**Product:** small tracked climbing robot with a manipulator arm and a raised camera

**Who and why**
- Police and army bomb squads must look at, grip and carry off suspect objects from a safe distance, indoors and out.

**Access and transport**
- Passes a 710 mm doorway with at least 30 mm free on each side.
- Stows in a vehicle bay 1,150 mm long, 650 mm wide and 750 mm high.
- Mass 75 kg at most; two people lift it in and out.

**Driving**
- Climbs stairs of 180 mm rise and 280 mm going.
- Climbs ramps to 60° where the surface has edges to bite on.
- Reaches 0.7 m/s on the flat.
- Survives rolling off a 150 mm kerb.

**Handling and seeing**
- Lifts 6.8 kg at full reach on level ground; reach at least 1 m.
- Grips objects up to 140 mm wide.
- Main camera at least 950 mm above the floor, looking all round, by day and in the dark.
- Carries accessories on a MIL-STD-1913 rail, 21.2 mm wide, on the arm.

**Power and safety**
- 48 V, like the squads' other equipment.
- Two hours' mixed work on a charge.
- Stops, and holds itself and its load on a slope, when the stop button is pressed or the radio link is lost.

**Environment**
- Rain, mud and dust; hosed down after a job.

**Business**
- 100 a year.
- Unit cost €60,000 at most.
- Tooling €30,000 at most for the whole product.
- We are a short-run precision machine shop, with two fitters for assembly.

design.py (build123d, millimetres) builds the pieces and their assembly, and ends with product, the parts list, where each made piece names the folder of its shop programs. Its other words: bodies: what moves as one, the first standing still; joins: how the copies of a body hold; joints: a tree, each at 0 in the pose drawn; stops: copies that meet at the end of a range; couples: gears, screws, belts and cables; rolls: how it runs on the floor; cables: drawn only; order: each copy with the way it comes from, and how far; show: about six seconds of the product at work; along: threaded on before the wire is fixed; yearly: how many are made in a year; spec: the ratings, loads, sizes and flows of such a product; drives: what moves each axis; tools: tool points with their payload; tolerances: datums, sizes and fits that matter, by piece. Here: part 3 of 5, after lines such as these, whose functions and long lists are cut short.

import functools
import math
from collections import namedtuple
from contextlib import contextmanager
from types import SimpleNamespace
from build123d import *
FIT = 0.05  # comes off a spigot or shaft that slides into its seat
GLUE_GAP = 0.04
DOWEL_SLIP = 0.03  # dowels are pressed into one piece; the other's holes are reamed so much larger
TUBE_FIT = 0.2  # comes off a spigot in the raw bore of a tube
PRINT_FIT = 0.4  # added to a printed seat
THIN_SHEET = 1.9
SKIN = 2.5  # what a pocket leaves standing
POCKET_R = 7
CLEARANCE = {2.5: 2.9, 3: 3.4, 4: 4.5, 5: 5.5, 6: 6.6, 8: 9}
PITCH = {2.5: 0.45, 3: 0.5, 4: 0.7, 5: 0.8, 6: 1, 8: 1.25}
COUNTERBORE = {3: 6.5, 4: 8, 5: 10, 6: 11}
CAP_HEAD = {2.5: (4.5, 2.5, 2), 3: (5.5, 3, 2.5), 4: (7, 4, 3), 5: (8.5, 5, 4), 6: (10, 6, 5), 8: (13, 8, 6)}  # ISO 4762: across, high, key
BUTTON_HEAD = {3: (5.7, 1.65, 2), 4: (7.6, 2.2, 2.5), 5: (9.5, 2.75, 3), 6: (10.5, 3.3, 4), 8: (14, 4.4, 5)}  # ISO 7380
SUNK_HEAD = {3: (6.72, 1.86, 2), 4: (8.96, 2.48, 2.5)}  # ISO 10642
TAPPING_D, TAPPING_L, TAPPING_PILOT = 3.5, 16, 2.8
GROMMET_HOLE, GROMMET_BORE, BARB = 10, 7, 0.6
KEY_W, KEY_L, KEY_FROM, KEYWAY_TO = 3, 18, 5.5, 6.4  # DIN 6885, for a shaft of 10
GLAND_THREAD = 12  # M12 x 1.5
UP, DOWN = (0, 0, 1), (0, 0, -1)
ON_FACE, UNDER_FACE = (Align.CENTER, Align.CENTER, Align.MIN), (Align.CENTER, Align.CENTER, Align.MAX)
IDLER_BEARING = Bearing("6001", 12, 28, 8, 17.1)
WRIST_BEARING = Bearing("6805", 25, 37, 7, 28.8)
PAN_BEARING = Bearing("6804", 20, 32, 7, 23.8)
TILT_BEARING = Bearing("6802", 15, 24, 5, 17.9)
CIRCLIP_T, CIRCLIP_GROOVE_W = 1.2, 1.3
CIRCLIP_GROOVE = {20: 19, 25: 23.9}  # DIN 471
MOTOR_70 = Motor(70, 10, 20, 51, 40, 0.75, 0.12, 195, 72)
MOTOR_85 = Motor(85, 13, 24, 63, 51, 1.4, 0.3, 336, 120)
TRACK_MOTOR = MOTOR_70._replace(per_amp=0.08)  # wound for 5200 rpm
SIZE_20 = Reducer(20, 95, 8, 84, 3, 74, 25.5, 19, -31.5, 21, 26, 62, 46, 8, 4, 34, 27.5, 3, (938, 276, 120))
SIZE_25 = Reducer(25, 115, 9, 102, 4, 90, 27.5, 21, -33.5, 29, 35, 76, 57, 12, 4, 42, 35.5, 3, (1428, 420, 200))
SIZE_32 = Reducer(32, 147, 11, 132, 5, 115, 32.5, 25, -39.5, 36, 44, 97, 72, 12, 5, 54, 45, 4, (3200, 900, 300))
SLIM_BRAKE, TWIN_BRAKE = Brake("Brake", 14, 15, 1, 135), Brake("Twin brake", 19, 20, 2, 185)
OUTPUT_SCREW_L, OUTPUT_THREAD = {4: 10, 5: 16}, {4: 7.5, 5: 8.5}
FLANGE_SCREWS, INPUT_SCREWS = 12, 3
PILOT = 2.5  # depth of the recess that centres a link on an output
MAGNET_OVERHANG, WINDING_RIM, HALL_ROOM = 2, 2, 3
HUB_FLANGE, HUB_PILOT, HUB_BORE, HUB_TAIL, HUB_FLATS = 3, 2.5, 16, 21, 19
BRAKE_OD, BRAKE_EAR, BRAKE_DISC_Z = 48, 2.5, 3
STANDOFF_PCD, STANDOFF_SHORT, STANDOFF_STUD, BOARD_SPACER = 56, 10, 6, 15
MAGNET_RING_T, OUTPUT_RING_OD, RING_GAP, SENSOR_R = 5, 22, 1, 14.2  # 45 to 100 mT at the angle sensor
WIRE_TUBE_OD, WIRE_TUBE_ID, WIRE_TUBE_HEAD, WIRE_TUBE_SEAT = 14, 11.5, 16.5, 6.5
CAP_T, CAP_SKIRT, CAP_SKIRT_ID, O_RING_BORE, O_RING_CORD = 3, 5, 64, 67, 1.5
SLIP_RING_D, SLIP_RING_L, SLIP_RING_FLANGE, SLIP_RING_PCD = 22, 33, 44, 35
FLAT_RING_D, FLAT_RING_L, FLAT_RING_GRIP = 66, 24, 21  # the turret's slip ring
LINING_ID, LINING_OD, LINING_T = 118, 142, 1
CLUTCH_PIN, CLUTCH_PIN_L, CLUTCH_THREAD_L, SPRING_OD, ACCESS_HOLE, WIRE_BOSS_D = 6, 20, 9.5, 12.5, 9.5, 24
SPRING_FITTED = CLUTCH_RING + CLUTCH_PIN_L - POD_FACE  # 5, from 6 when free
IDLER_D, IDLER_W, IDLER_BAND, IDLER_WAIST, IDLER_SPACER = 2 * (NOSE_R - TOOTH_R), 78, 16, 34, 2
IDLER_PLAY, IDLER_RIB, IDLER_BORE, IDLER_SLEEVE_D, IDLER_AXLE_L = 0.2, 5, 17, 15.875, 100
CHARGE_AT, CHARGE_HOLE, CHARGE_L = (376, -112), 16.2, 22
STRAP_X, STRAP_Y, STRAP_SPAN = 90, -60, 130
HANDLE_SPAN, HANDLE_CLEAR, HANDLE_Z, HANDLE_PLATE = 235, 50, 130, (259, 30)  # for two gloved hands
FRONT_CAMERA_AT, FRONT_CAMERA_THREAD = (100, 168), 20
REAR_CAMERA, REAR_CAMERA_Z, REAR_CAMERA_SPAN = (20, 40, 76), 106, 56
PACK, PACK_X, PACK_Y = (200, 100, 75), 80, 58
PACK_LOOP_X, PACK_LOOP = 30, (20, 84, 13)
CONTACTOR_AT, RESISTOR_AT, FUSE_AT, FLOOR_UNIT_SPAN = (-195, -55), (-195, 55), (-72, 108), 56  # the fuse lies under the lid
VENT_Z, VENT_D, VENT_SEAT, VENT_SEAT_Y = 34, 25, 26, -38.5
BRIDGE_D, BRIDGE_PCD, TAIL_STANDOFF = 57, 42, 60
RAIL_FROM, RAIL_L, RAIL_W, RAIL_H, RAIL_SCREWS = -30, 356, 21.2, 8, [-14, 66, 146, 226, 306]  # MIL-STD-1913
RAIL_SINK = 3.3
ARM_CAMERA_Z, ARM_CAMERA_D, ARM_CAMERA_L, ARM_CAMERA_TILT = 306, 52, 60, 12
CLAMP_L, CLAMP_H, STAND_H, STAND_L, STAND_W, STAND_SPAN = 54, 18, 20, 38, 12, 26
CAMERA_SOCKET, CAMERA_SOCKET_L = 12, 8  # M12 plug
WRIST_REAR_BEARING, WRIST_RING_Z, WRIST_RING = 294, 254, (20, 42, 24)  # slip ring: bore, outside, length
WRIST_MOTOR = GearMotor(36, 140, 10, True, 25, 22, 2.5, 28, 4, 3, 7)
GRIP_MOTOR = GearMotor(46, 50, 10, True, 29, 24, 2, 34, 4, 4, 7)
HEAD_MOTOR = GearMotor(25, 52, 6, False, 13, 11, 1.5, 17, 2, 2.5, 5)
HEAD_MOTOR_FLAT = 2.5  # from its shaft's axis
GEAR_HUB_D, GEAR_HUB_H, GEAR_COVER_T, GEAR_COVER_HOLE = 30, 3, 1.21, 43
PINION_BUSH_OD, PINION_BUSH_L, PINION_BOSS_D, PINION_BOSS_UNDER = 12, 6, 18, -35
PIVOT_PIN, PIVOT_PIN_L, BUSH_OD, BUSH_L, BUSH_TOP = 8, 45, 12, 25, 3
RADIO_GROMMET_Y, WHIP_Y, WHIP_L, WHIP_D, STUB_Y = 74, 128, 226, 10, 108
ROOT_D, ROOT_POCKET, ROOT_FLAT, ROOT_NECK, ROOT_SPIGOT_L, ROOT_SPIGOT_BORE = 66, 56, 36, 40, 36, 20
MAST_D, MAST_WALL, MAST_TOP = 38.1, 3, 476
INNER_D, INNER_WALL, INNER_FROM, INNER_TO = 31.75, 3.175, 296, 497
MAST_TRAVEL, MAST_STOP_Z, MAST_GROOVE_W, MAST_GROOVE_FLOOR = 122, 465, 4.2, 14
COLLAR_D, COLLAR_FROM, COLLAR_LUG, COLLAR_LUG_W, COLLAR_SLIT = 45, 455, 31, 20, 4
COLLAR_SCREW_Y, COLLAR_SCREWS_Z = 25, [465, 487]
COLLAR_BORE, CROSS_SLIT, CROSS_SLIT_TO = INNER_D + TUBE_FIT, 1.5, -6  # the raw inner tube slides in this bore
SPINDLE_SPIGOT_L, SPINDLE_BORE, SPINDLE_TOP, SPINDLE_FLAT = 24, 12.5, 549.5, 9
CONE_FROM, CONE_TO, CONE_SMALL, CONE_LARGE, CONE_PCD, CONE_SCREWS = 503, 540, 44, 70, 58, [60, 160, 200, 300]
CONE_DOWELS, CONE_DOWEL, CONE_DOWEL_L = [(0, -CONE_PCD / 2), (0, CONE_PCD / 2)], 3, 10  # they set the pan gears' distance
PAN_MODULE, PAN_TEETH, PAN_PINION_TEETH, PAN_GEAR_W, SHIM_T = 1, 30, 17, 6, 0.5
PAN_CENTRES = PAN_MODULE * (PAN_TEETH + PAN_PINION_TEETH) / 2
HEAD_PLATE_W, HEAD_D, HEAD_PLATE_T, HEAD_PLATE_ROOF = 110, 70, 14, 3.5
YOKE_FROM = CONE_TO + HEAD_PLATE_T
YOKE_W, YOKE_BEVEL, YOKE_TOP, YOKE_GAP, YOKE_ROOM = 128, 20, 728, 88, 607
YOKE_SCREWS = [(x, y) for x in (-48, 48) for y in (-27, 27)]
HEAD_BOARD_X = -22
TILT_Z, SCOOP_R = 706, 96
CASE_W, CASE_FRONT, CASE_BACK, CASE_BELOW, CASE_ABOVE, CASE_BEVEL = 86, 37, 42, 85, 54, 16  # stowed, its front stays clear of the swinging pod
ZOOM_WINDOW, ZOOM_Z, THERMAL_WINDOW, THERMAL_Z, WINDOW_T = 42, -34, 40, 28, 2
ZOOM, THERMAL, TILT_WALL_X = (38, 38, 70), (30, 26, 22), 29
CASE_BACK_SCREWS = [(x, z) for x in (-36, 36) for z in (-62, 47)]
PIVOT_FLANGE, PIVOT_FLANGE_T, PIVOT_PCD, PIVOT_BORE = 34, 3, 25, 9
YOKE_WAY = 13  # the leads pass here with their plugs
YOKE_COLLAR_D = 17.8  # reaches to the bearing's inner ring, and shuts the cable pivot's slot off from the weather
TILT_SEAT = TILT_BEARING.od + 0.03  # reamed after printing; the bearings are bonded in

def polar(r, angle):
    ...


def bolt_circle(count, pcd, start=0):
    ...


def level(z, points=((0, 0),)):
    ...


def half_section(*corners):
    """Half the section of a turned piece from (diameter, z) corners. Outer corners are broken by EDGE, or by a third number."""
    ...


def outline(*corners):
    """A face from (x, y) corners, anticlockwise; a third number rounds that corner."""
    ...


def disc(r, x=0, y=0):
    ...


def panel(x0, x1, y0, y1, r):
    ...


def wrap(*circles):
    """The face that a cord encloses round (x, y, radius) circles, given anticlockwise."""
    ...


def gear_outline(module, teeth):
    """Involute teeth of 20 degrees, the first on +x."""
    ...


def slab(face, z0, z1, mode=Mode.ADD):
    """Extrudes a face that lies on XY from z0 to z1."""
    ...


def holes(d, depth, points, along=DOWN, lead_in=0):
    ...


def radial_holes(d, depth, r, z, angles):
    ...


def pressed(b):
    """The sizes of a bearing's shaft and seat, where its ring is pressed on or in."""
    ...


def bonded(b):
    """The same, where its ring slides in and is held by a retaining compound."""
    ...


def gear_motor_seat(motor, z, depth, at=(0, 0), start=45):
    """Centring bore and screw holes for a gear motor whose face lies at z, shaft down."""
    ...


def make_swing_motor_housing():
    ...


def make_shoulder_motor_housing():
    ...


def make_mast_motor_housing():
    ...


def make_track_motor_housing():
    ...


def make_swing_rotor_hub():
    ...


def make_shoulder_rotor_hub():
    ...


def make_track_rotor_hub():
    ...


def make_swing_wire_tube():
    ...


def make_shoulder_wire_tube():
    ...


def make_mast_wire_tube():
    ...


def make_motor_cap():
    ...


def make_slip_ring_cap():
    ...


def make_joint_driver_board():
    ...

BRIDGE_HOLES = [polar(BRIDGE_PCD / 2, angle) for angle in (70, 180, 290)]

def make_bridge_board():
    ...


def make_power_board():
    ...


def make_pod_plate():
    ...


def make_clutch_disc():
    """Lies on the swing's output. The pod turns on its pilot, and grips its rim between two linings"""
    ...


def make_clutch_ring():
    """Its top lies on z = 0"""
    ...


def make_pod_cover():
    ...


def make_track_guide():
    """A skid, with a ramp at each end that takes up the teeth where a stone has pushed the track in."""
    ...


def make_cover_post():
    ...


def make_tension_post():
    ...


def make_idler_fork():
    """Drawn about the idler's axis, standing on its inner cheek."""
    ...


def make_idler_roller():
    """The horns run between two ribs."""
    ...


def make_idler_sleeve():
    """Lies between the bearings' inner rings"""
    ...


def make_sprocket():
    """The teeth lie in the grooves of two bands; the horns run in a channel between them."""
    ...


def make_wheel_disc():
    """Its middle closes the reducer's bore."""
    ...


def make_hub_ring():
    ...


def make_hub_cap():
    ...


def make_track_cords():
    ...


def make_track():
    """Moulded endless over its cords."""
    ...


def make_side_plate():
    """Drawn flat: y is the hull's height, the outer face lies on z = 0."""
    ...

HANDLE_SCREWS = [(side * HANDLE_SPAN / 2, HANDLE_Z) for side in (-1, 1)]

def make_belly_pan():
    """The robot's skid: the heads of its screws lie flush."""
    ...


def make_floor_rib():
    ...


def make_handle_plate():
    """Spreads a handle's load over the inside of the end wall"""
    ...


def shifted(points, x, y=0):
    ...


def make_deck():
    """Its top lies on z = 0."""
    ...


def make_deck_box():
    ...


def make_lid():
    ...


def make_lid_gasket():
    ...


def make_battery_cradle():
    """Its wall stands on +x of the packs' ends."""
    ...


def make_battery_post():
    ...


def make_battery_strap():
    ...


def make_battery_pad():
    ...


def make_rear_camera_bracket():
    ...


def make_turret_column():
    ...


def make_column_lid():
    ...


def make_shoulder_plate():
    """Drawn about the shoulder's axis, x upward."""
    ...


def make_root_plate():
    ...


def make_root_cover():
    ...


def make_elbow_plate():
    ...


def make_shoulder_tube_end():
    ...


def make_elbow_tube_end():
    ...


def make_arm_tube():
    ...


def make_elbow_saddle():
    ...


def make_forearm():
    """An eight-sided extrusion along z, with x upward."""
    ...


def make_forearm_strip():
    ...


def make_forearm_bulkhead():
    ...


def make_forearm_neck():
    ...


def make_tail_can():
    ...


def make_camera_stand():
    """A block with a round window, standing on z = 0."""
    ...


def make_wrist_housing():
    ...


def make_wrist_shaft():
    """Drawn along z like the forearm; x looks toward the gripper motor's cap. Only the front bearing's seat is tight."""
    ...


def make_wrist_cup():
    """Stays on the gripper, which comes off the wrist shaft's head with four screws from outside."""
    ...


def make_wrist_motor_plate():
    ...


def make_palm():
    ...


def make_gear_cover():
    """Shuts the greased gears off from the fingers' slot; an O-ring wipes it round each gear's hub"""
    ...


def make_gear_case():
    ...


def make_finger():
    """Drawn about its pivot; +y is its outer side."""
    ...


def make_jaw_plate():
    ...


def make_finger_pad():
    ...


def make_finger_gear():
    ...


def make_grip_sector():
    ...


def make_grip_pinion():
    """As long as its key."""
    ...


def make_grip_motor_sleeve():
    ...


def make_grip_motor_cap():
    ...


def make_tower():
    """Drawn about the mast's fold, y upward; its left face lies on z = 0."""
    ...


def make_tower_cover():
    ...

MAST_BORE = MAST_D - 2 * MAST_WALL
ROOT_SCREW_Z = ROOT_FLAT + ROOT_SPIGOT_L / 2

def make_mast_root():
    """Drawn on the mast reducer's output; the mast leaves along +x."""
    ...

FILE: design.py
def make_mast_tube():
    with BuildPart() as tube:
        with Locations((0, 0, ROOT_FLAT)):
            Cylinder(MAST_D / 2, MAST_TOP - ROOT_FLAT, align=ON_FACE)
        holes(MAST_BORE, MAST_TOP, level(MAST_TOP))
        radial_holes(CLEARANCE[4], MAST_D, MAST_D / 2, ROOT_SCREW_Z, [0])
        radial_holes(4, MAST_WALL + 1, MAST_D / 2, MAST_STOP_Z, [270])
    return tube.part


INNER_BORE, SPINDLE_PIN_Z = INNER_D - 2 * INNER_WALL, INNER_TO - SPINDLE_SPIGOT_L / 2


def make_mast_inner_tube():
    with BuildPart() as tube:
        with Locations((0, 0, INNER_FROM)):
            Cylinder(INNER_D / 2, INNER_TO - INNER_FROM, align=ON_FACE)
        holes(INNER_BORE, INNER_TO, level(INNER_TO))
        with BuildSketch(Plane((0, -MAST_GROOVE_FLOOR, MAST_STOP_Z - MAST_TRAVEL / 2), x_dir=UP, z_dir=(0, -1, 0))):  # the stop screw runs in a groove that leaves the wall closed
            SlotCenterToCenter(MAST_TRAVEL, MAST_GROOVE_W)
        extrude(amount=INNER_WALL, mode=Mode.SUBTRACT)
        radial_holes(4, INNER_D, INNER_D / 2, SPINDLE_PIN_Z, [0])
    return tube.part


def collar_blank():
    with BuildPart() as blank:
        with BuildSketch(Plane.XY.offset(COLLAR_FROM)):
            Circle(COLLAR_D / 2)
            Rectangle(COLLAR_LUG_W, COLLAR_LUG, align=(Align.CENTER, Align.MIN))
            fillet([v for v in vertices() if 0 < v.Y < COLLAR_LUG - 1], POCKET_R)
        extrude(amount=INNER_TO - COLLAR_FROM)
        holes(MAST_D, MAST_TOP - COLLAR_FROM, level(COLLAR_FROM), UP)
        holes(COLLAR_BORE, INNER_TO - COLLAR_FROM, level(INNER_TO))
    return blank.part


def slit_collar():
    with BuildPart() as collar:
        add(collar_blank())
        slab(panel(-COLLAR_SLIT / 2, COLLAR_SLIT / 2, 0, COLLAR_LUG, 0), COLLAR_FROM, INNER_TO, Mode.SUBTRACT)
    return collar.part


def make_mast_clamp():
    """A slit collar: its lower screw grips the outer tube, its upper screw the inner one. A cross slit lets each half close by itself."""
    with BuildPart() as clamp:
        add(slit_collar())
        slab(panel(-COLLAR_D, COLLAR_D, CROSS_SLIT_TO, COLLAR_D, 0), MAST_TOP - CROSS_SLIT, MAST_TOP, Mode.SUBTRACT)
        holes(4, COLLAR_LUG_W, [(0, COLLAR_SCREW_Y, z) for z in COLLAR_SCREWS_Z], (-1, 0, 0))
        holes(CLEARANCE[4], COLLAR_LUG_W, [(0, COLLAR_SCREW_Y, z) for z in COLLAR_SCREWS_Z], (1, 0, 0))
        holes(COUNTERBORE[4], COLLAR_LUG_W, [(COLLAR_LUG_W / 2 - 1, COLLAR_SCREW_Y, z) for z in COLLAR_SCREWS_Z], (1, 0, 0))
        radial_holes(CLEARANCE[4], 5, COLLAR_D / 2, MAST_STOP_Z, [270])
    return clamp.part


PAN_GEAR_Z = CONE_TO + SHIM_T
PAN_CLIP_Z = PAN_GEAR_Z + PAN_GEAR_W


def make_pan_spindle():
    """Only the lower bearing's seat is tight."""
    b, slide, spigot, groove = pressed(PAN_BEARING), bonded(PAN_BEARING).bore, INNER_BORE - TUBE_FIT, CIRCLIP_GROOVE[PAN_BEARING.bore]
    with BuildPart() as spindle:
        revolve(half_section((spigot, INNER_TO - SPINDLE_SPIGOT_L), (spigot, INNER_TO), (INNER_D + 4, INNER_TO), (INNER_D + 4, CONE_FROM - 1.5), (b.inner - 0.8, CONE_FROM - 1.5), (b.inner - 0.8, CONE_FROM, 0),
                             (b.bore, CONE_FROM), (b.bore, CONE_FROM + b.width), (slide, CONE_FROM + b.width + 1), (slide, PAN_CLIP_Z, 0), (groove, PAN_CLIP_Z), (groove, PAN_CLIP_Z + CIRCLIP_GROOVE_W),
                             (slide, PAN_CLIP_Z + CIRCLIP_GROOVE_W, 0), (slide, SPINDLE_TOP), (SPINDLE_BORE, SPINDLE_TOP), (SPINDLE_BORE, INNER_TO - SPINDLE_SPIGOT_L)))
        slab(panel(-b.bore, -SPINDLE_FLAT, -b.bore, b.bore, 0), PAN_GEAR_Z, SPINDLE_TOP, Mode.SUBTRACT)
        radial_holes(4, INNER_D, INNER_D / 2, SPINDLE_PIN_Z, [0])
    return spindle.part


def make_pan_housing():
    b, lower = pressed(PAN_BEARING), bonded(PAN_BEARING).od
    with BuildPart() as cone:
        revolve(half_section((CONE_SMALL, CONE_FROM), (CONE_SMALL + 2, CONE_FROM + 6), (CONE_LARGE, CONE_TO - 12), (CONE_LARGE, CONE_TO), (b.od, CONE_TO), (b.od, CONE_TO - b.width),
                             (b.od - 3, CONE_TO - b.width), (b.od - 3, CONE_FROM + b.width), (lower, CONE_FROM + b.width), (lower, CONE_FROM)))
        holes(3, 7.5, level(CONE_TO, [polar(CONE_PCD / 2, a) for a in CONE_SCREWS]))
        holes(CONE_DOWEL, CONE_DOWEL_L / 2 + 1, level(CONE_TO, CONE_DOWELS))
    return cone.part


def flatted_hole(d, flat, z0, z1):
    """A round hole with one flat on -x, so far from its middle."""
    slab(disc(d / 2) & panel(-flat, d, -d, d, 0), z0, z1, Mode.SUBTRACT)


def make_pan_gear():
    with BuildPart() as gear:
        slab(gear_outline(PAN_MODULE, PAN_TEETH), 0, PAN_GEAR_W)
        flatted_hole(PAN_BEARING.bore, SPINDLE_FLAT + FIT, 0, PAN_GEAR_W)
    return gear.part


def make_pan_pinion():
    with BuildPart() as pinion:
        slab(gear_outline(PAN_MODULE, PAN_PINION_TEETH), 0, PAN_GEAR_W)
        flatted_hole(HEAD_MOTOR.shaft + FIT, HEAD_MOTOR_FLAT + FIT, 0, PAN_GEAR_W)
    return pinion.part


PAN_RING_STUB = 6


def make_head_plate():
    roof, cone_screws = YOKE_FROM - HEAD_PLATE_ROOF, [polar(CONE_PCD / 2, a) for a in CONE_SCREWS]
    with BuildPart() as plate:
        slab(panel(-HEAD_PLATE_W / 2, HEAD_PLATE_W / 2, -HEAD_D / 2, HEAD_D / 2, 6), CONE_TO, YOKE_FROM)
        slab(wrap((0, 0, PAN_MODULE * PAN_TEETH / 2 + 3), (PAN_CENTRES - 2.5, 0, 12.5)), CONE_TO, roof, Mode.SUBTRACT)  # the gears' room
        gear_motor_seat(HEAD_MOTOR, YOKE_FROM, HEAD_PLATE_ROOF, (PAN_CENTRES, 0), 90)
        holes(PAN_RING_STUB, HEAD_PLATE_ROOF, level(YOKE_FROM))
        holes(CLEARANCE[3], HEAD_PLATE_T, level(YOKE_FROM, cone_screws))
        holes(CONE_DOWEL + DOWEL_SLIP, CONE_DOWEL_L / 2 + 1, level(CONE_TO, CONE_DOWELS), UP)
        holes(3.9, HEAD_PLATE_T, level(YOKE_FROM, YOKE_SCREWS))
        holes(COUNTERBORE[4], HEAD_PLATE_T - 5, level(CONE_TO, YOKE_SCREWS), UP)
        holes(3, 8, level(YOKE_FROM, shifted(BRIDGE_HOLES, HEAD_BOARD_X)))
    return plate.part


def make_yoke():
    foot, half, gap, deep = HEAD_PLATE_W / 2, YOKE_W / 2, YOKE_GAP / 2, HEAD_D / 2
    arm = (half + gap) / 2
    with BuildPart() as yoke:
        extrude(Plane.XZ * outline((-foot, YOKE_FROM), (foot, YOKE_FROM), (half, YOKE_FROM + YOKE_BEVEL, 10), (half, YOKE_TOP, 8), (-half, YOKE_TOP, 8), (-half, YOKE_FROM + YOKE_BEVEL, 10)), amount=deep, both=True)
        extrude(Plane.YZ * panel(-deep, deep, YOKE_FROM - 20, YOKE_TOP, 14), amount=half, both=True, mode=Mode.INTERSECT)
        with Locations(Plane((0, 0, TILT_Z), z_dir=(1, 0, 0))):  # the camera swings in here
            Cylinder(SCOOP_R, YOKE_GAP, mode=Mode.SUBTRACT)
        slab(panel(SKIN - foot, foot - SKIN, SKIN - deep, deep - SKIN, 4), YOKE_FROM, YOKE_ROOM, Mode.SUBTRACT)
        with Locations(Plane((-gap, 0, TILT_Z), z_dir=(1, 0, 0))):
            Cylinder(YOKE_COLLAR_D / 2, gap - CASE_W / 2, align=ON_FACE)
        for side in (-1, 1):  # the arms are hollow; the cable runs up one of them
            slab(panel(*sorted((side * (gap + SKIN), side * (half - SKIN))), 10 - deep, deep - 10, 3), YOKE_FROM + YOKE_BEVEL + 6, TILT_Z - 22, Mode.SUBTRACT)
            holes(TILT_BEARING.bore + PRINT_FIT, half, [(side * half, 0, TILT_Z)], (-side, 0, 0))
            holes(TAPPING_PILOT, TAPPING_L - 1, [(side * half, y * PIVOT_PCD / 2, TILT_Z) for y in (-1, 1)], (-side, 0, 0))
        holes(YOKE_WAY, 24, [(-arm, 0, TILT_Z)])
        with Locations(*level(YOKE_FROM, YOKE_SCREWS)):
            Box(10, 12, 16, align=ON_FACE)
        holes(TAPPING_PILOT, 14, level(YOKE_FROM, YOKE_SCREWS), UP)
    return yoke.part


def case_side(inset):
    """The camera case seen along its tilt axis: y to the rear, z up."""
    front, back, low, top = inset - CASE_FRONT, CASE_BACK, inset - CASE_BELOW, CASE_ABOVE - inset
    return Plane.YZ * outline((front, low, 1.5), (back - CASE_BEVEL, low, 4), (back, low + CASE_BEVEL), (back, top), (front, top, 1.5))


ZOOM_SCREWS = [(x * (ZOOM[0] / 2 + 6), ZOOM_Z) for x in (-1, 1)]
THERMAL_SCREWS = [(x * (THERMAL[0] / 2 + 10), THERMAL_Z + 6) for x in (-1, 1)]
CASE_WALL, MODULE_SEAT = 4, 18 - CASE_FRONT


def make_camera_case():
    half, b = CASE_W / 2, TILT_BEARING
    with BuildPart() as case:
        extrude(case_side(0), amount=half, both=True)
        extrude(case_side(CASE_WALL), amount=half - SKIN, both=True, mode=Mode.SUBTRACT)
        for x0, x1 in ((TILT_WALL_X, half), (-half, -half + b.width + 1.5)):  # bosses for the bearings and the tilt motor
            with Locations(Plane((x0, 0, 0), z_dir=(1, 0, 0))):
                Cylinder(b.od / 2 + 4, x1 - x0, align=ON_FACE)
        for side in (-1, 1):
            holes(TILT_SEAT, b.width, [(side * half, 0, 0)], (-side, 0, 0))
        holes(b.od - 2, half - TILT_WALL_X - 3, [(half, 0, 0)], (-1, 0, 0))
        holes(b.od - 2, b.width + 3, [(-half, 0, 0)], (1, 0, 0))
        holes(HEAD_MOTOR.boss + PRINT_FIT, 3, [(TILT_WALL_X, 0, 0)], (1, 0, 0))
        holes(CLEARANCE[2.5], 3, [(TILT_WALL_X, 0, z * HEAD_MOTOR.pcd / 2) for z in (-1, 1)], (1, 0, 0))
        with Locations(*[Plane((x, CASE_WALL - CASE_FRONT, z), z_dir=(0, 1, 0)) for x, z in ZOOM_SCREWS + THERMAL_SCREWS]):
            Cylinder(4, MODULE_SEAT + CASE_FRONT - CASE_WALL, align=ON_FACE)
        holes(TAPPING_PILOT, 15, [(x, MODULE_SEAT, z) for x, z in ZOOM_SCREWS + THERMAL_SCREWS], (0, -1, 0))
        with Locations(*[(x, CASE_BACK - 9, z) for x, z in CASE_BACK_SCREWS]):
            Box(10, 18, 10)
        holes(TAPPING_PILOT, 15, [(x, CASE_BACK, z) for x, z in CASE_BACK_SCREWS], (0, -1, 0))
        for d, z in ((ZOOM_WINDOW, ZOOM_Z), (THERMAL_WINDOW, THERMAL_Z)):
            holes(d + PRINT_FIT, WINDOW_T, [(0, -CASE_FRONT, z)], (0, 1, 0))
            holes(d - 6, CASE_WALL, [(0, -CASE_FRONT, z)], (0, 1, 0))
    return case.part


def make_camera_back():
    with BuildPart() as back:
        slab(panel(-CASE_W / 2, CASE_W / 2, CASE_BEVEL - CASE_BELOW, CASE_ABOVE, 1), 0, THIN_SHEET)
        holes(3.9, THIN_SHEET, level(THIN_SHEET, CASE_BACK_SCREWS))
    return back.part


def tilt_pivot_body(end):
    """A flanged stub that passes through a yoke's arm into the camera's bearing; the flange's seat lies on z = 0."""
    revolve(half_section((0, PIVOT_FLANGE_T), (PIVOT_FLANGE, PIVOT_FLANGE_T, 1), (PIVOT_FLANGE, 0), (bonded(TILT_BEARING).bore, 0), (bonded(TILT_BEARING).bore, end), (0, end)))
    holes(3.9, PIVOT_FLANGE_T, [(0, y * PIVOT_PCD / 2, PIVOT_FLANGE_T) for y in (-1, 1)])


DRIVE_PIVOT_END = TILT_WALL_X + 6 - YOKE_W / 2
CABLE_PIVOT_END = CASE_W / 2 - TILT_BEARING.width - 1 - YOKE_W / 2
PIVOT_SLOT_W, PIVOT_CABLE_Z = 7, (YOKE_GAP - YOKE_W) / 4


def make_tilt_drive_pivot():
    with BuildPart() as pivot:
        tilt_pivot_body(DRIVE_PIVOT_END)
        holes(PIVOT_BORE, PIVOT_FLANGE_T - DRIVE_PIVOT_END - 8, level(PIVOT_FLANGE_T))
        flatted_hole(HEAD_MOTOR.shaft + FIT, HEAD_MOTOR_FLAT + FIT, DRIVE_PIVOT_END, DRIVE_PIVOT_END + 8)
    return pivot.part


def make_tilt_cable_pivot():
    """Slotted from below, so that it slides in over the leads when they are in place."""
    with BuildPart() as pivot:
        tilt_pivot_body(CABLE_PIVOT_END)
        holes(PIVOT_BORE, -CABLE_PIVOT_END - 3, level(CABLE_PIVOT_END), UP)
        with BuildSketch(Plane((0, 0, CABLE_PIVOT_END), x_dir=UP, z_dir=(-1, 0, 0))):
            SlotCenterToCenter(2 * (PIVOT_CABLE_Z - CABLE_PIVOT_END), PIVOT_SLOT_W)
        extrude(amount=TILT_BEARING.bore, mode=Mode.SUBTRACT)
    return pivot.part


# ================================================================ bought parts
def thread(d, start, end, male=False, pitch=None):
    return {"male": male, "d": d, "pitch": pitch or PITCH[d], "from": list(start), "to": list(end)}

def tapped(d, points, depth):
    return [thread(d, (x, y, z), (x, y, z + depth)) for x, y, z in points]


def hexagon(across_flats):
    return outline(*bolt_circle(6, across_flats / math.cos(math.pi / 6)))


def turned(*corners):
    with BuildPart() as part:
        revolve(half_section(*[c if len(c) > 2 else (*c, 0) for c in corners]))
    return part.part


def ring(bore, od, z0, z1):
    return turned((bore, z0), (od, z0), (od, z1), (bore, z1))


def socket_screw(d, length, head, key):
    """head: the corners of its half section, from the shank outward and up."""
    top = head[-1][1]
    with BuildPart() as screw:
        add(turned((0, -length), (d, -length, 0.1 * d), *head, (0, top)))
        slab(hexagon(key), top - 0.5 * key - 0.1, top, Mode.SUBTRACT)
    return screw.part


def make_cap_screw(d, length):
    across, high, key = CAP_HEAD[d]
    return socket_screw(d, length, [(d, 0), (across, 0), (across, high, 0.1 * d)], key)


def make_button_screw(d, length):
    across, high, key = BUTTON_HEAD[d]
    return socket_screw(d, length, [(d, 0), (across, 0), (across, 0.15 * high), (0.82 * across, 0.62 * high), (0.52 * across, high)], key)


def make_sunk_screw(d, length):
    across, high, key = SUNK_HEAD[d]
    return socket_screw(d, length, [(d, -high), (across, 0)], key)


def make_set_screw(d, length):
    return socket_screw(d, length, [(d, 0)], d / 2)


def make_tapping_screw(d, length):
    with BuildPart() as screw:
        add(turned((0, -length), (0.2 * d, -length), (d, 0.8 * d - length), (d, 0), (6.6, 0), (6.6, 1.5), (4.5, 2.9), (0, 2.9)))
        with Locations((0, 0, 2.9)), PolarLocations(0, 2, angular_range=180):
            Box(3.4, 0.8, 1.5, align=UNDER_FACE, mode=Mode.SUBTRACT)
    return screw.part


def make_hexagon_bolt(d, length):
    with BuildPart() as bolt:
        add(turned((0, -length), (d, -length, 0.1 * d), (d, 0), (0, 0)))
        slab(hexagon(10), 0, 4)
    return bolt.part


def make_shoulder_screw():
    """Its shoulder's end lies on z = 0."""
    with BuildPart() as screw:
        add(turned((0, -CLUTCH_THREAD_L), (5, -CLUTCH_THREAD_L, 0.5), (5, 0), (CLUTCH_PIN - 0.03, 0), (CLUTCH_PIN - 0.03, CLUTCH_PIN_L), (10, CLUTCH_PIN_L), (10, CLUTCH_PIN_L + 4.5, 0.5), (0, CLUTCH_PIN_L + 4.5)))
        slab(hexagon(3), CLUTCH_PIN_L + 2, CLUTCH_PIN_L + 4.5, Mode.SUBTRACT)
    return screw.part


def make_dowel_pin(d, length):
    return turned((0, 0), (d, 0, 0.1 * d), (d, length, 0.1 * d), (0, length))


def make_standoff(length, stud=STANDOFF_STUD):
    with BuildPart() as standoff:
        slab(hexagon(5.5), 0, length)
        if stud:
            Cylinder(1.5, stud, align=UNDER_FACE)
        holes(3, 6 if stud else length, level(length))
    return standoff.part


def make_bearing_ring(b, outer):
    return ring(b.inner + 0.4, b.od, 0, b.width) if outer else ring(b.bore, b.inner, 0, b.width)


def make_circlip(shaft):
    with BuildPart() as clip:
        add(ring(CIRCLIP_GROOVE[shaft], shaft + 3.5, 0, CIRCLIP_T))
        slab(panel(-shaft, 0, -1.5, 1.5, 0), 0, CIRCLIP_T, Mode.SUBTRACT)
    return clip.part


def make_reducer_housing(unit):
    with BuildPart() as housing:
        add(turned((unit.shaft + 0.9, -unit.depth), (unit.body, -unit.depth, 0.8), (unit.body, 0), (unit.od, 0), (unit.od, unit.flange), (unit.body, unit.flange),
                   (unit.body, unit.out_z - PILOT - 0.5, 0.8), (unit.out_d + 0.9, unit.out_z - PILOT - 0.5), (unit.out_d + 0.9, 2), (unit.shaft + 0.9, 2)))
        holes(unit.screw + 0.5, unit.flange, level(unit.flange, bolt_circle(FLANGE_SCREWS, unit.pcd)))
    return housing.part


def make_reducer_output(unit):
    with BuildPart() as output:
        add(turned((unit.shaft + 0.9, 2.3), (unit.out_d - FIT, 2.3), (unit.out_d - FIT, unit.out_z, 0.3), (unit.shaft + 0.9, unit.out_z)))
        holes(unit.out_screw, OUTPUT_THREAD[unit.out_screw], level(unit.out_z, bolt_circle(unit.out_n, unit.out_pcd)))
    return output.part


def make_reducer_input(unit):
    with BuildPart() as shaft:
        add(turned((unit.bore, unit.in_z), (unit.in_d, unit.in_z, 0.3), (unit.in_d, -unit.depth - 0.4), (unit.shaft, -unit.depth - 0.4), (unit.shaft, unit.out_z + 1, 0.5), (unit.bore, unit.out_z + 1)))
        holes(unit.in_screw, 1.5 * unit.in_screw, level(unit.in_z, bolt_circle(6, unit.in_pcd)), UP)
    return shaft.part


def make_stator(motor):
    """The stack stands on z = 0, between its windings."""
    tall, outer, inner = (motor.length - motor.stack) / 2, motor.od - 2 * WINDING_RIM, motor.gap_d + 2.6
    return turned((inner, -tall, 1.2), (outer, -tall, 1.2), (outer, 0), (motor.od, 0), (motor.od, motor.stack), (outer, motor.stack), (outer, motor.stack + tall, 1.2),
                  (inner, motor.stack + tall, 1.2), (inner, motor.stack), (motor.gap_d, motor.stack), (motor.gap_d, 0), (inner, 0))


def make_rotor(motor):
    return ring(motor.bore, motor.gap_d - 1.2, -MAGNET_OVERHANG, motor.stack + MAGNET_OVERHANG)


def make_brake_body(length):
    bore, room = HUB_TAIL + 3, BRAKE_OD - 8
    with BuildPart() as brake:
        add(turned((bore, 0), (BRAKE_OD, 0), (BRAKE_OD, length, 0.5), (bore, length), (bore, BRAKE_DISC_Z + 2.2), (room, BRAKE_DISC_Z + 2.2), (room, BRAKE_DISC_Z - 0.2), (bore, BRAKE_DISC_Z - 0.2)))
        with BuildSketch():
            with PolarLocations(STANDOFF_PCD / 2 - 2, 3):
                SlotCenterToCenter(4, 8)
        extrude(amount=BRAKE_EAR)
        holes(CLEARANCE[3], BRAKE_EAR, level(0, bolt_circle(3, STANDOFF_PCD)), UP)
    return brake.part


def make_brake_disc():
    with BuildPart() as friction:
        slab(disc(BRAKE_OD / 2 - 5) - (disc(HUB_TAIL / 2 + FIT) & panel(-HUB_TAIL, HUB_TAIL, -HUB_FLATS / 2 - FIT, HUB_FLATS / 2 + FIT, 0)), BRAKE_DISC_Z, BRAKE_DISC_Z + 2)
    return friction.part


def make_o_ring(bore):
    with BuildPart() as o_ring:
        Torus((bore + O_RING_CORD) / 2, O_RING_CORD / 2)
    return o_ring.part


def make_slip_ring_body():
    with BuildPart() as body:
        add(turned((8.4, 0), (SLIP_RING_FLANGE, 0), (SLIP_RING_FLANGE, 2.5), (SLIP_RING_D, 2.5), (SLIP_RING_D, SLIP_RING_L, 1), (0, SLIP_RING_L), (0, SLIP_RING_L - 4), (8.4, SLIP_RING_L - 4)))
        holes(CLEARANCE[3], 2.5, level(0, bolt_circle(3, SLIP_RING_PCD, 60)), UP)
    return body.part


def make_flat_ring_body():
    screws = bolt_circle(3, STANDOFF_PCD, 60)
    with BuildPart() as body:
        add(turned((8.4, 0), (FLAT_RING_D, 0), (FLAT_RING_D, FLAT_RING_L, 0.5), (0, FLAT_RING_L), (0, FLAT_RING_L - 4), (8.4, FLAT_RING_L - 4)))
        holes(CLEARANCE[3], FLAT_RING_L, level(0, screws), UP)
        holes(COUNTERBORE[3], FLAT_RING_L, level(FLAT_RING_GRIP, screws), UP)
    return body.part


def make_slip_ring_rotor(length):
    stub, end = WIRE_TUBE_ID - GLUE_GAP, -CAP_T - STANDOFF_SHORT
    return turned((0, end), (stub, end, 0.3), (stub, -0.3), (8, -0.3), (8, length - 4.3), (0, length - 4.3))


def barbed_stem(d, wall):
    """Corners of a soft stem for a hole, from its tip to its head: the bead lies behind a thin wall, or is squeezed in a deep bore."""
    return [(d - 0.4, -wall - 1.5), (d + 2 * BARB, -wall - 0.3), (d + 2 * BARB, -wall), (d, -wall), (d, 0)]


def make_grommet():
    stem = barbed_stem(GROMMET_HOLE, 3.1)
    return turned((GROMMET_BORE, stem[0][1]), *stem, (14, 0), (14, 2), (10, 6), (GROMMET_BORE, 6))


def make_tube_grommet():
    stem = WIRE_TUBE_ID + 0.3  # squeezed in the tube
    return turned((GROMMET_BORE, -6), (stem, -6, 0.6), (stem, 0), (WIRE_TUBE_HEAD - 1, 0), (WIRE_TUBE_HEAD - 1, 2, 0.5), (GROMMET_BORE, 2))


def make_vent():
    return turned((0, -6), (GLAND_THREAD, -6), (GLAND_THREAD, 0), (VENT_D, 0), (VENT_D, 9, 1.5), (14, 9), (14, 8), (0, 8))


def make_charge_socket():
    """With its cap on."""
    return turned((0, -CHARGE_L), (15.6, -CHARGE_L), (15.6, -10), (16, -10), (16, 0), (22, 0), (22, 3), (20, 3), (20, 13, 1.5), (0, 13))


def make_gland():
    with BuildPart() as gland:
        add(turned((0, -8), (GLAND_THREAD, -8), (GLAND_THREAD, 5.5), (16.8, 5.5), (16.8, 16), (12, 22), (0, 22)))
        slab(hexagon(15), 0, 3.5)
        holes(GROMMET_BORE, 30, level(22))
    return gland.part


def gear_motor_screws(motor, start=45):
    return bolt_circle(motor.screws, motor.pcd, start)


def make_gear_motor_case(motor, start=45):
    with BuildPart() as case:
        add(turned((0, -motor.length), (motor.d, -motor.length, 1), (motor.d, 0, 0.3), (motor.boss, 0), (motor.boss, motor.boss_h), (motor.shaft + 0.2, motor.boss_h), (motor.shaft + 0.2, -10.2), (0, -10.2)))
        holes(motor.screw, motor.deep, level(0, gear_motor_screws(motor, start)))
    return case.part


KEY_FLOOR = KEYWAY_TO - 0.2 - KEY_W


def make_gear_motor_shaft(motor):
    with BuildPart() as shaft:
        add(turned((0, -10), (motor.shaft, -10), (motor.shaft, motor.shaft_l, 0.3), (0, motor.shaft_l)))
        if motor.keyed:
            slab(panel(KEY_FLOOR, motor.shaft, -KEY_W / 2, KEY_W / 2, 0), KEY_FROM, KEY_FROM + KEY_L, Mode.SUBTRACT)
        else:
            slab(panel(-motor.shaft, -HEAD_MOTOR_FLAT, -motor.shaft, motor.shaft, 0), motor.boss_h + 1, motor.shaft_l, Mode.SUBTRACT)
    return shaft.part


def make_key():
    with BuildPart() as key:
        Box(KEY_W, KEY_W, KEY_L, align=ON_FACE)
    return key.part


UNIT_THREAD = 8


def boxed(size, r, screw=None, points=()):
    """A unit in a plain case that stands on z = 0, with tapped holes in its foot."""
    with BuildPart() as unit:
        slab(panel(-size[0] / 2, size[0] / 2, -size[1] / 2, size[1] / 2, r), 0, size[2])
        if screw:
            holes(screw, UNIT_THREAD, level(0, points), UP)
    return unit.part


FLOOR_UNIT_FEET = [(0, -FLOOR_UNIT_SPAN / 2), (0, FLOOR_UNIT_SPAN / 2)]


def make_contactor():
    with BuildPart() as contactor:
        add(boxed((24, 68, 9), 6, 4, FLOOR_UNIT_FEET))
        Cylinder(20, 52, align=ON_FACE)
        with Locations((0, -10, 52), (0, 10, 52)):
            Cylinder(4, 8, align=ON_FACE)
    return contactor.part


LOGIC_STUD = 29


def make_fuse_holder():
    with BuildPart() as holder:
        add(boxed((26, 72, 18), 4, 4, FLOOR_UNIT_FEET))
        with Locations((0, -15, 18), (0, 15, 18)):
            Cylinder(4, 8, align=ON_FACE)
        with Locations((0, LOGIC_STUD, 18)):  # behind the small fuse
            Cylinder(2.5, 8, align=ON_FACE)
    return holder.part


def make_battery_pack():
    with BuildPart() as pack:
        add(boxed(PACK, 8))
        with Locations((-PACK[0] / 2, 0, PACK[2] - 16)):  # its keyed socket
            Box(12, 24, 12)
        wide, half, high = PACK_LOOP[0], PACK_LOOP[1] / 2, PACK_LOOP[2]
        loop = outline((-half, 0), (half, 0), (half - 12, high, 8), (12 - half, high, 8)) - outline((2 - half, 0), (half - 2, 0), (half - 12.6, high - 1.5, 7), (12.6 - half, high - 1.5, 7))
        extrude(Pos(PACK_LOOP_X, 0, PACK[2]) * (Plane.YZ * loop), amount=wide / 2, both=True)  # its pull loop of webbing
    return pack.part


def make_handle():
    outer, inner = HANDLE_SPAN / 2 + 6, HANDLE_SPAN / 2 - 6
    with BuildPart() as handle:
        extrude(Plane.XZ * (outline((-outer, 0), (outer, 0), (outer, HANDLE_CLEAR + 10, 22), (-outer, HANDLE_CLEAR + 10, 22))
                            - outline((-inner, 0), (inner, 0), (inner, HANDLE_CLEAR, 10), (-inner, HANDLE_CLEAR, 10))), amount=8, both=True)
        holes(6, 12, [(x, 0, 0) for x, _ in HANDLE_SCREWS], UP)
    return handle.part


def make_lid_strap():
    end = STRAP_SPAN / 2 + 9
    with BuildPart() as strap:
        extrude(Plane.XZ * outline((-end, 0), (18 - end, 0), (30 - end, 5), (end - 30, 5), (end - 18, 0), (end, 0), (end, 8, 3), (end - 30, 10), (30 - end, 10), (-end, 8, 3)), amount=11, both=True)
        holes(4, 6.5, [(x * STRAP_SPAN / 2, 0, 0) for x in (-1, 1)], UP)
    return strap.part


def make_nut(d, across_flats, high):
    with BuildPart() as nut:
        slab(hexagon(across_flats) - disc(d / 2), 0, high)
    return nut.part


def make_front_camera():
    return turned((0, -24), (FRONT_CAMERA_THREAD, -24), (FRONT_CAMERA_THREAD, 0), (30, 0), (30, 12, 2), (18, 12), (16, 10), (0, 10))


def make_rear_camera():
    with BuildPart() as camera:
        add(boxed((REAR_CAMERA[2], REAR_CAMERA[1], REAR_CAMERA[0]), 4, 4, [(x * REAR_CAMERA_SPAN / 2, 0) for x in (-1, 1)]))
        holes(22, 2, [(x, 0, REAR_CAMERA[0]) for x in (-17, 17)], lead_in=1.5)
    return camera.part


def make_stop_body():
    return turned((0, -34), (15.6, -34), (15.6, -10), (16, -10), (16, 0), (20, 0), (20, 5), (12, 5), (12, 13), (0, 13))


def make_stop_head():
    return turned((0, 13), (24, 13), (30, 17), (30, 27, 4), (0, 27))


def make_master_switch():
    with BuildPart() as switch:
        Box(29, 17.5, 20, align=UNDER_FACE)
        add(turned((0, 0), (12, 0), (12, 12), (4, 12), (6, 29, 1.5), (0, 29)))
    return switch.part


def make_whip_antenna():
    """A swivel whip on a stud along z; the whip points along +x."""
    with BuildPart() as whip:
        add(turned((0, -8), (6, -8), (6, 0), (12, 0), (12, 13, 1), (0, 13)))
        with Locations(Plane((0, 0, 7), z_dir=(1, 0, 0))):
            Cylinder(WHIP_D / 2, WHIP_L, align=ON_FACE)
        with Locations((WHIP_L, 0, 7)):
            Sphere(WHIP_D / 2 + 0.3)
    return whip.part


STUB_ROD, STUB_TIP = 46, 22


def make_stub_antenna():
    return turned((0, -8), (6, -8), (6, 0), (14, 0), (14, 20, 2), (7, 20), (7, STUB_ROD), (0, STUB_ROD))


def make_stub_radome():
    return turned((0, STUB_ROD), (14, STUB_ROD, 2), (14, STUB_ROD + STUB_TIP, 3), (0, STUB_ROD + STUB_TIP))


def rail_section(play=0):
    half, neck = RAIL_W / 2 + play, RAIL_W / 2 - 2.8 + play
    return outline((0, -neck), (2.4, -neck), (5.2, -half), (RAIL_H + play, -neck), (RAIL_H + play, neck), (5.2, half), (2.4, neck), (0, neck))


def make_rail():
    """Along z, standing on x = 0."""
    with BuildPart() as rail:
        slab(rail_section(), RAIL_FROM, RAIL_FROM + RAIL_L)
        with Locations(*[(RAIL_H, 0, z) for z in range(RAIL_FROM + 6, RAIL_FROM + RAIL_L, 10) if all(abs(z - s) > 7 for s in RAIL_SCREWS)]):
            Box(6, RAIL_W, 5.2, mode=Mode.SUBTRACT)
        holes(CLEARANCE[3], RAIL_H, [(RAIL_H, 0, z) for z in RAIL_SCREWS], (-1, 0, 0))
        holes(COUNTERBORE[3], RAIL_SINK, [(RAIL_H, 0, z) for z in RAIL_SCREWS], (-1, 0, 0))
    return rail.part


def make_rail_clamp():
    with BuildPart() as clamp:
        slab(outline((0.5, -17), (CLAMP_H, -17, 5), (CLAMP_H, 17, 5), (0.5, 17)) - rail_section(), -CLAMP_L / 2, CLAMP_L / 2)
        holes(CLEARANCE[4], CLAMP_H, [(CLAMP_H, 0, z * STAND_SPAN / 2) for z in (-1, 1)], (-1, 0, 0))
        holes(COUNTERBORE[4], 5, [(RAIL_H, 0, z * STAND_SPAN / 2) for z in (-1, 1)], (1, 0, 0))
    return clamp.part


ARM_CAMERA_AXIS = Pos(4, 0, ARM_CAMERA_D / 2 + 7) * Rot(0, 90 + ARM_CAMERA_TILT, 0)


def make_arm_camera():
    """On its foot, looking along +x."""
    half = ARM_CAMERA_L / 2
    with BuildPart() as camera:
        add(ARM_CAMERA_AXIS * turned((0, CAMERA_SOCKET_L - half), (CAMERA_SOCKET, CAMERA_SOCKET_L - half), (CAMERA_SOCKET, -half), (ARM_CAMERA_D, -half, 3),
                                      (ARM_CAMERA_D, half, 5), (36, half), (32, half - 3), (0, half - 3)))
        Box(STAND_L, STAND_W + 4, 14, align=ON_FACE)
        holes(4, 7, [(x * STAND_SPAN / 2, 0, 0) for x in (-1, 1)], UP)
    return camera.part


CAMERA_PLUG_L = 58


def make_camera_plug():
    back = -ARM_CAMERA_L / 2
    return turned((0, back + CAMERA_SOCKET_L), (CAMERA_SOCKET, back + CAMERA_SOCKET_L), (CAMERA_SOCKET, back), (17, back),
                  (17, back - 22), (20, back - 22), (20, back - 36), (9, back - CAMERA_PLUG_L), (0, back - CAMERA_PLUG_L))


def make_camera_module(size, z, screws):
    """A camera block behind its window, with two ears."""
    with BuildPart() as module:
        with Locations((0, CASE_WALL + 1 - CASE_FRONT, z)):
            Box(size[0], size[2], size[1], align=(Align.CENTER, Align.MIN, Align.CENTER))
        with Locations((0, MODULE_SEAT + 1, screws[0][1])):
            Box(2 * screws[1][0] + 8, 2, 10)
        holes(3.9, 2, [(x, MODULE_SEAT, height) for x, height in screws], (0, 1, 0))
        holes(size[1] - 8, 3, [(0, CASE_WALL + 1 - CASE_FRONT, z)], (0, 1, 0), lead_in=2)
    return module.part


def make_hole_plug(d, wall, head, high=1.5):
    stem = barbed_stem(d, wall)
    return turned((0, 0), (d - 3, 0), (d - 3, stem[0][1]), *stem, (head, 0), (head, high, high / 2), (0, high))


def make_pan_ring_body():
    return turned((0, -18), (SPINDLE_BORE - GLUE_GAP, -18), (SPINDLE_BORE - GLUE_GAP, 0), (PAN_RING_STUB + 0.4, 0), (PAN_RING_STUB + 0.4, -14.3), (0, -14.3))


def make_pan_ring_rotor():
    return turned((0, -14), (PAN_RING_STUB - GLUE_GAP, -14), (PAN_RING_STUB - GLUE_GAP, 6), (0, 6))


# ================================================================ the list of pieces
TAN, BLACK, BRIGHT = "#c9ad82 paint", "#18181a paint", "#c8cacd paint"
ALUMINIUM, SHEET_ALUMINIUM, ACETAL, GEAR_STEEL = "aluminium 6061-T6", "aluminium 5052-H32", "acetal (POM)", "alloy steel 42CrMo4"
MAKERS, PIECES = {}, {}


def made(maker, material=ALUMINIUM, finish="aluminium"):
    folder = maker.__name__.removeprefix("make_")
    name = folder.replace("_", " ").capitalize()
    MAKERS[name], PIECES[name] = maker, {"folder": folder, "material": material, "finish": finish}


def bought(name, maker, sold_as, material=None, finish=None, grams=None, **more):
    words = {"bought": sold_as, "material": material, "finish": finish, "grams": grams, **more}
    MAKERS[name], PIECES[name] = maker, {key: value for key, value in words.items() if value}


for maker in (make_swing_rotor_hub, make_shoulder_rotor_hub, make_track_rotor_hub, make_swing_wire_tube, make_shoulder_wire_tube, make_mast_wire_tube, make_slip_ring_cap,
              make_tension_post, make_idler_fork, make_battery_post, make_turret_column, make_forearm_bulkhead, make_camera_stand, make_wrist_motor_plate, make_pan_spindle,
              make_track_motor_housing, make_hub_cap, make_mast_inner_tube, make_mast_clamp, make_clutch_disc, make_clutch_ring, make_cover_post, make_idler_sleeve, make_battery_cradle,
              make_floor_rib):
    made(maker)
for maker in (make_swing_motor_housing, make_shoulder_motor_housing, make_mast_motor_housing, make_motor_cap, make_pod_plate, make_sprocket, make_side_plate, make_deck, make_deck_box,
              make_shoulder_plate, make_root_plate, make_elbow_plate, make_shoulder_tube_end, make_elbow_tube_end, make_arm_tube, make_elbow_saddle, make_forearm_neck, make_tower,
              make_mast_root, make_mast_tube, make_pan_housing, make_head_plate, make_tilt_cable_pivot):
    made(maker, finish=TAN)
for maker in (make_pod_cover, make_belly_pan, make_lid, make_tower_cover, make_camera_back):
    made(maker, SHEET_ALUMINIUM, TAN)
for maker in (make_battery_strap, make_handle_plate, make_column_lid, make_forearm_strip, make_rear_camera_bracket):
    made(maker, SHEET_ALUMINIUM)
for maker in (make_tail_can, make_wrist_housing, make_wrist_shaft, make_wrist_cup, make_palm, make_gear_case, make_finger, make_grip_motor_sleeve):
    made(maker, finish=BLACK)
for maker in (make_root_cover, make_yoke, make_camera_case):
    made(maker, "PA12", TAN)
for maker in (make_gear_cover, make_jaw_plate):
    made(maker, SHEET_ALUMINIUM, BLACK)
for maker in (make_finger_gear, make_grip_sector, make_grip_pinion):
    made(maker, GEAR_STEEL, "blackened steel")  # hardened and phosphated
for maker in (make_pan_gear, make_pan_pinion):
    made(maker, GEAR_STEEL, "steel")
for maker in (make_lid_gasket, make_battery_pad):
    made(maker, "foam", "black rubber")  # EPDM with closed cells
for maker in (make_joint_driver_board, make_bridge_board, make_power_board):
    made(maker, "FR4", "green")
for maker in (make_track_guide, make_idler_roller):
    made(maker, ACETAL, "#d8d4c8 plastic")
made(make_hub_ring, ACETAL, "#222226 plastic")
made(make_tilt_drive_pivot, GEAR_STEEL, TAN)
made(make_finger_pad, "rubber EPDM", "black rubber")
made(make_wheel_disc, finish=BRIGHT)
made(make_forearm, "aluminium 6063-T6", TAN)
made(make_grip_motor_cap, finish="#f0641e paint")
made(make_track, "rubber NR", "#bfa06c plastic")

part = functools.partial
for kind, unit, ratio, torque in (("Swing", SIZE_25, 160, 67), ("Shoulder", SIZE_32, 160, 137), ("Track", SIZE_20, 80, 44), ("Mast", SIZE_20, 160, 40)):
    sold_as = f"strain wave reducer, hollow {'high-torque ' * (kind == 'Track')}size {unit.size} with output spigot, {ratio} to 1, {torque} N m, bore {unit.bore}"
    bought(f"{kind} reducer housing", part(make_reducer_housing, unit), sold_as, "alloy steel", "grey steel", unit.grams[0])
    bought(f"{kind} reducer output", part(make_reducer_output, unit), sold_as, "bearing steel", "bright steel", unit.grams[1],
           threads=tapped(unit.out_screw, level(unit.out_z, bolt_circle(unit.out_n, unit.out_pcd)), -OUTPUT_THREAD[unit.out_screw]))
    bought(f"{kind} reducer input", part(make_reducer_input, unit), sold_as, "alloy steel", "bright steel", unit.grams[2],
           threads=tapped(unit.in_screw, level(unit.in_z, bolt_circle(6, unit.in_pcd)), 1.5 * unit.in_screw))
MOTOR_NAMES = {MOTOR_70: ("Stator 70", "Rotor 70"), MOTOR_85: ("Stator 85", "Rotor 85"), TRACK_MOTOR: ("Track stator 70", "Track rotor 70")}
for motor, (stator, rotor) in MOTOR_NAMES.items():
    sold_as = f"frameless servo motor kit, 48 V, {motor.torque} N m, {motor.per_amp} N m/A, potted stator {motor.od} with Hall sensors"
    bought(stator, part(make_stator, motor), sold_as, "electrical steel and copper", "copper", motor.stator_grams)
    bought(rotor, part(make_rotor, motor), sold_as, "steel ring with neodymium magnets", "nickel", motor.rotor_grams)
for name, motor, start, sold_as, grams in (("Wrist motor", WRIST_MOTOR, 45, "planetary gear motor 36 mm, 48 V, 20 rpm, 5 N m, spring-applied brake, multiturn absolute encoder", (540, 21)),
                                           ("Grip motor", GRIP_MOTOR, 45, "flat planetary gear motor 46 mm, 48 V, 9 rpm, 6 N m, spring-applied brake, multiturn absolute encoder", (370, 23)),
                                           ("Head motor", HEAD_MOTOR, 0, "planetary gear motor 25 mm, 48 V, 28 rpm, 1 N m, multiturn absolute encoder", (105, 5))):
    bought(name, part(make_gear_motor_case, motor, start), sold_as, "steel", "grey steel", grams[0], threads=tapped(motor.screw, level(0, gear_motor_screws(motor, start)), -motor.deep))
    bought(f"{name} shaft", part(make_gear_motor_shaft, motor), sold_as, "steel C45", "steel", grams[1])
bought(f"Key {KEY_L}", make_key, f"parallel key DIN 6885 {KEY_W} x {KEY_W} x {KEY_L}", "steel C45", "steel")
for brake in (SLIM_BRAKE, TWIN_BRAKE):
    sold_as = f"spring-applied brake, hollow, {BRAKE_OD} x {brake.length}, {brake.torque} N m, 48 V 5 W"
    bought(brake.name, part(make_brake_body, brake.length), sold_as, "mild steel S235", "zinc steel", brake.grams)
    bought(f"{brake.name} disc", make_brake_disc, sold_as, "steel with linings", "blackened steel", 8)
for b in (IDLER_BEARING, WRIST_BEARING, PAN_BEARING, TILT_BEARING):
    bought(f"Bearing {b.name} inner ring", part(make_bearing_ring, b, False), f"BEARING {b.name}")
    bought(f"Bearing {b.name} outer ring", part(make_bearing_ring, b, True), f"BEARING {b.name}")
for shaft, groove in CIRCLIP_GROOVE.items():
    bought(f"Circlip {shaft}", part(make_circlip, shaft), f"shaft circlip DIN 471 {shaft} x 1.2, groove {groove} x 1.3", "spring steel", "blackened steel", flexible=True)
for length in (STANDOFF_SHORT, SLIM_BRAKE.standoff, TWIN_BRAKE.standoff, TAIL_STANDOFF):
    bought(f"Standoff M3x{length}", part(make_standoff, length), f"hexagon standoff M3 x {length}, male and female", "brass", "nickel",
           threads=[thread(3, (0, 0, 0), (0, 0, -STANDOFF_STUD), True), thread(3, (0, 0, length), (0, 0, length - 6))])
bought("Board spacer", part(make_standoff, BOARD_SPACER, 0), "hexagon standoff M3 x 15, female", "brass", "nickel", threads=tapped(3, level(0), BOARD_SPACER))
for name, d, across_flats, high, pitch, sold_as in (("Front camera nut", FRONT_CAMERA_THREAD, 26, 4, 1, "panel nut M20 x 1"), ("Stop button nut", 16, 20, 4, 1, "panel nut M16 x 1"),
                                                    ("Charge socket nut", 16, 20, 4, 1, "panel nut M16 x 1"), ("Master switch nut", 12, 14, 2.5, 1, "panel nut M12 x 1")):
    bought(name, part(make_nut, d, across_flats, high), sold_as, "brass", "nickel", threads=[thread(d, (0, 0, 0), (0, 0, high), pitch=pitch)])
bought("Lock nut", part(make_nut, 6, 10, 5.2), "ISO4032 M6", finish="stainless steel")
SLIP_RING, FLAT_RING = "capsule slip ring 22 mm, 18 x 2 A", "pancake slip ring 66 x 24, 2 x 20 A and 6 x 2 A"  # of the 18 rings, six carry each pole
WRIST_SLIP_RING, PAN_SLIP_RING = "through-bore slip ring 20 x 42, 8 x 2 A", "capsule slip ring 12.5 mm, 12 x 2 A"
STOP, STUB = "sealed mushroom stop switch M16, latching, IP67, 5 A", "stub antenna 5.8 GHz"
bought("Output magnet ring", part(ring, WIRE_TUBE_OD, OUTPUT_RING_OD, 0, MAGNET_RING_T), "encoder magnet ring 22 x 14 x 5, magnetised across", "sintered neodymium", "nickel", 8)
bought("Slip ring", make_slip_ring_body, SLIP_RING, "PC", "black plastic", 40)
bought("Slip ring rotor", part(make_slip_ring_rotor, SLIP_RING_L), SLIP_RING, "PC and gold-plated brass", "black plastic", 12)
bought("Turret slip ring", make_flat_ring_body, FLAT_RING, "PC", "black plastic", 110)
bought("Turret slip ring rotor", part(make_slip_ring_rotor, FLAT_RING_L), FLAT_RING, "PC and gold-plated brass", "black plastic", 12)
bought("Wrist slip ring", part(ring, 29.4, WRIST_RING[1], 0, WRIST_RING[2]), WRIST_SLIP_RING, "PC", "black plastic", 35)
bought("Wrist slip ring rotor", part(ring, WRIST_RING[0], 29, 0, WRIST_RING[2]), WRIST_SLIP_RING, "PC and gold-plated brass", "black plastic", 20)
bought("Pan slip ring", make_pan_ring_body, PAN_SLIP_RING, "PC", "black plastic", 6)
bought("Pan slip ring rotor", make_pan_ring_rotor, PAN_SLIP_RING, "PC and gold-plated brass", "black plastic", 2)
bought("O-ring", part(make_o_ring, O_RING_BORE), f"ORING {O_RING_BORE}x{O_RING_CORD}")
bought("Finger O-ring", part(make_o_ring, GEAR_HUB_D), f"ORING {GEAR_HUB_D}x{O_RING_CORD}")
bought("Grommet", make_grommet, "membrane grommet, hole 10, cables 4 to 7", "rubber EPDM", "black rubber")
bought("Tube grommet", make_tube_grommet, "membrane grommet, bore 11.5, cables 4 to 7", "rubber EPDM", "black rubber")
bought("Vent", make_vent, "membrane breather M12 x 1.5, IP67", "PA6", "black plastic", 6, threads=[thread(GLAND_THREAD, (0, 0, 0), (0, 0, -6), True, 1.5)])
bought("Track cords", make_track_cords, "rubberised aramid cord 1.2 mm, 2 kN, 60 turns", "aramid", "#bfa06c plastic", 120)
bought("Clutch lining", part(ring, LINING_ID, LINING_OD, 0, LINING_T), "torque limiter lining 142 x 118 x 1, friction 0.35", "resin-bonded fibre", "#4a4038 plastic", 9)
bought("Disc spring stack", part(ring, CLUTCH_PIN + 0.2, SPRING_OD, 0, SPRING_FITTED), "six disc springs DIN 2093 A 12.5 x 6.2 x 0.7 in series, free 6, 510 N at 5", "spring steel", "blackened steel", 3)
bought("Shoulder screw", make_shoulder_screw, "shoulder screw ISO 7379 6 x 20, M5", "alloy steel", "zinc steel", 8, threads=[thread(5, (0, 0, 0), (0, 0, -CLUTCH_THREAD_L), True)])
bought("Idler axle", part(make_dowel_pin, IDLER_BEARING.bore - 0.02, IDLER_AXLE_L), "parallel pin ISO 2338 12 h8 x 100", "stainless steel 304", "stainless steel")  # it slides through the bearings
bought("Pinion bush", part(ring, GRIP_MOTOR.shaft + FIT, PINION_BUSH_OD, 0, PINION_BUSH_L), "wrapped bronze bush 10 x 12 x 6", "phosphor bronze", "bronze")
bought("Gland", make_gland, "GLAND M12", finish="black plastic")
bought("Idler spacer", part(ring, IDLER_BEARING.bore + 0.1, 16, 0, IDLER_SPACER), "spacer ring 12 x 16 x 2", "stainless steel 304", "steel")
bought("Pan shim", part(ring, PAN_BEARING.bore + 0.1, 23.5, 0, SHIM_T), "shim ring 20 x 23.5 x 0.5", "spring steel", "steel")
bought("Finger bush", part(ring, PIVOT_PIN + FIT, BUSH_OD, 0, BUSH_L), "sintered bronze bush 8 x 12 x 25", "sintered bronze", "bronze")
bought("Battery pack", make_battery_pack, "lithium-ion battery pack 48 V 8.4 Ah, 40 A, with protection, thermistor and pull loop", "PC-ABS V0", "black plastic", 2100)
bought("Contactor", make_contactor, "sealed contactor 100 A, coil 12 V 3 W", "PBT-GF30 V0", "black plastic", 190, threads=tapped(4, level(0, FLOOR_UNIT_FEET), UNIT_THREAD))
bought("Main fuse", make_fuse_holder, "fuse block 58 V, with a bolt-down fuse 70 A and a blade fuse 7.5 A", "PBT-GF30 V0", "black plastic", 60, threads=tapped(4, level(0, FLOOR_UNIT_FEET), UNIT_THREAD))
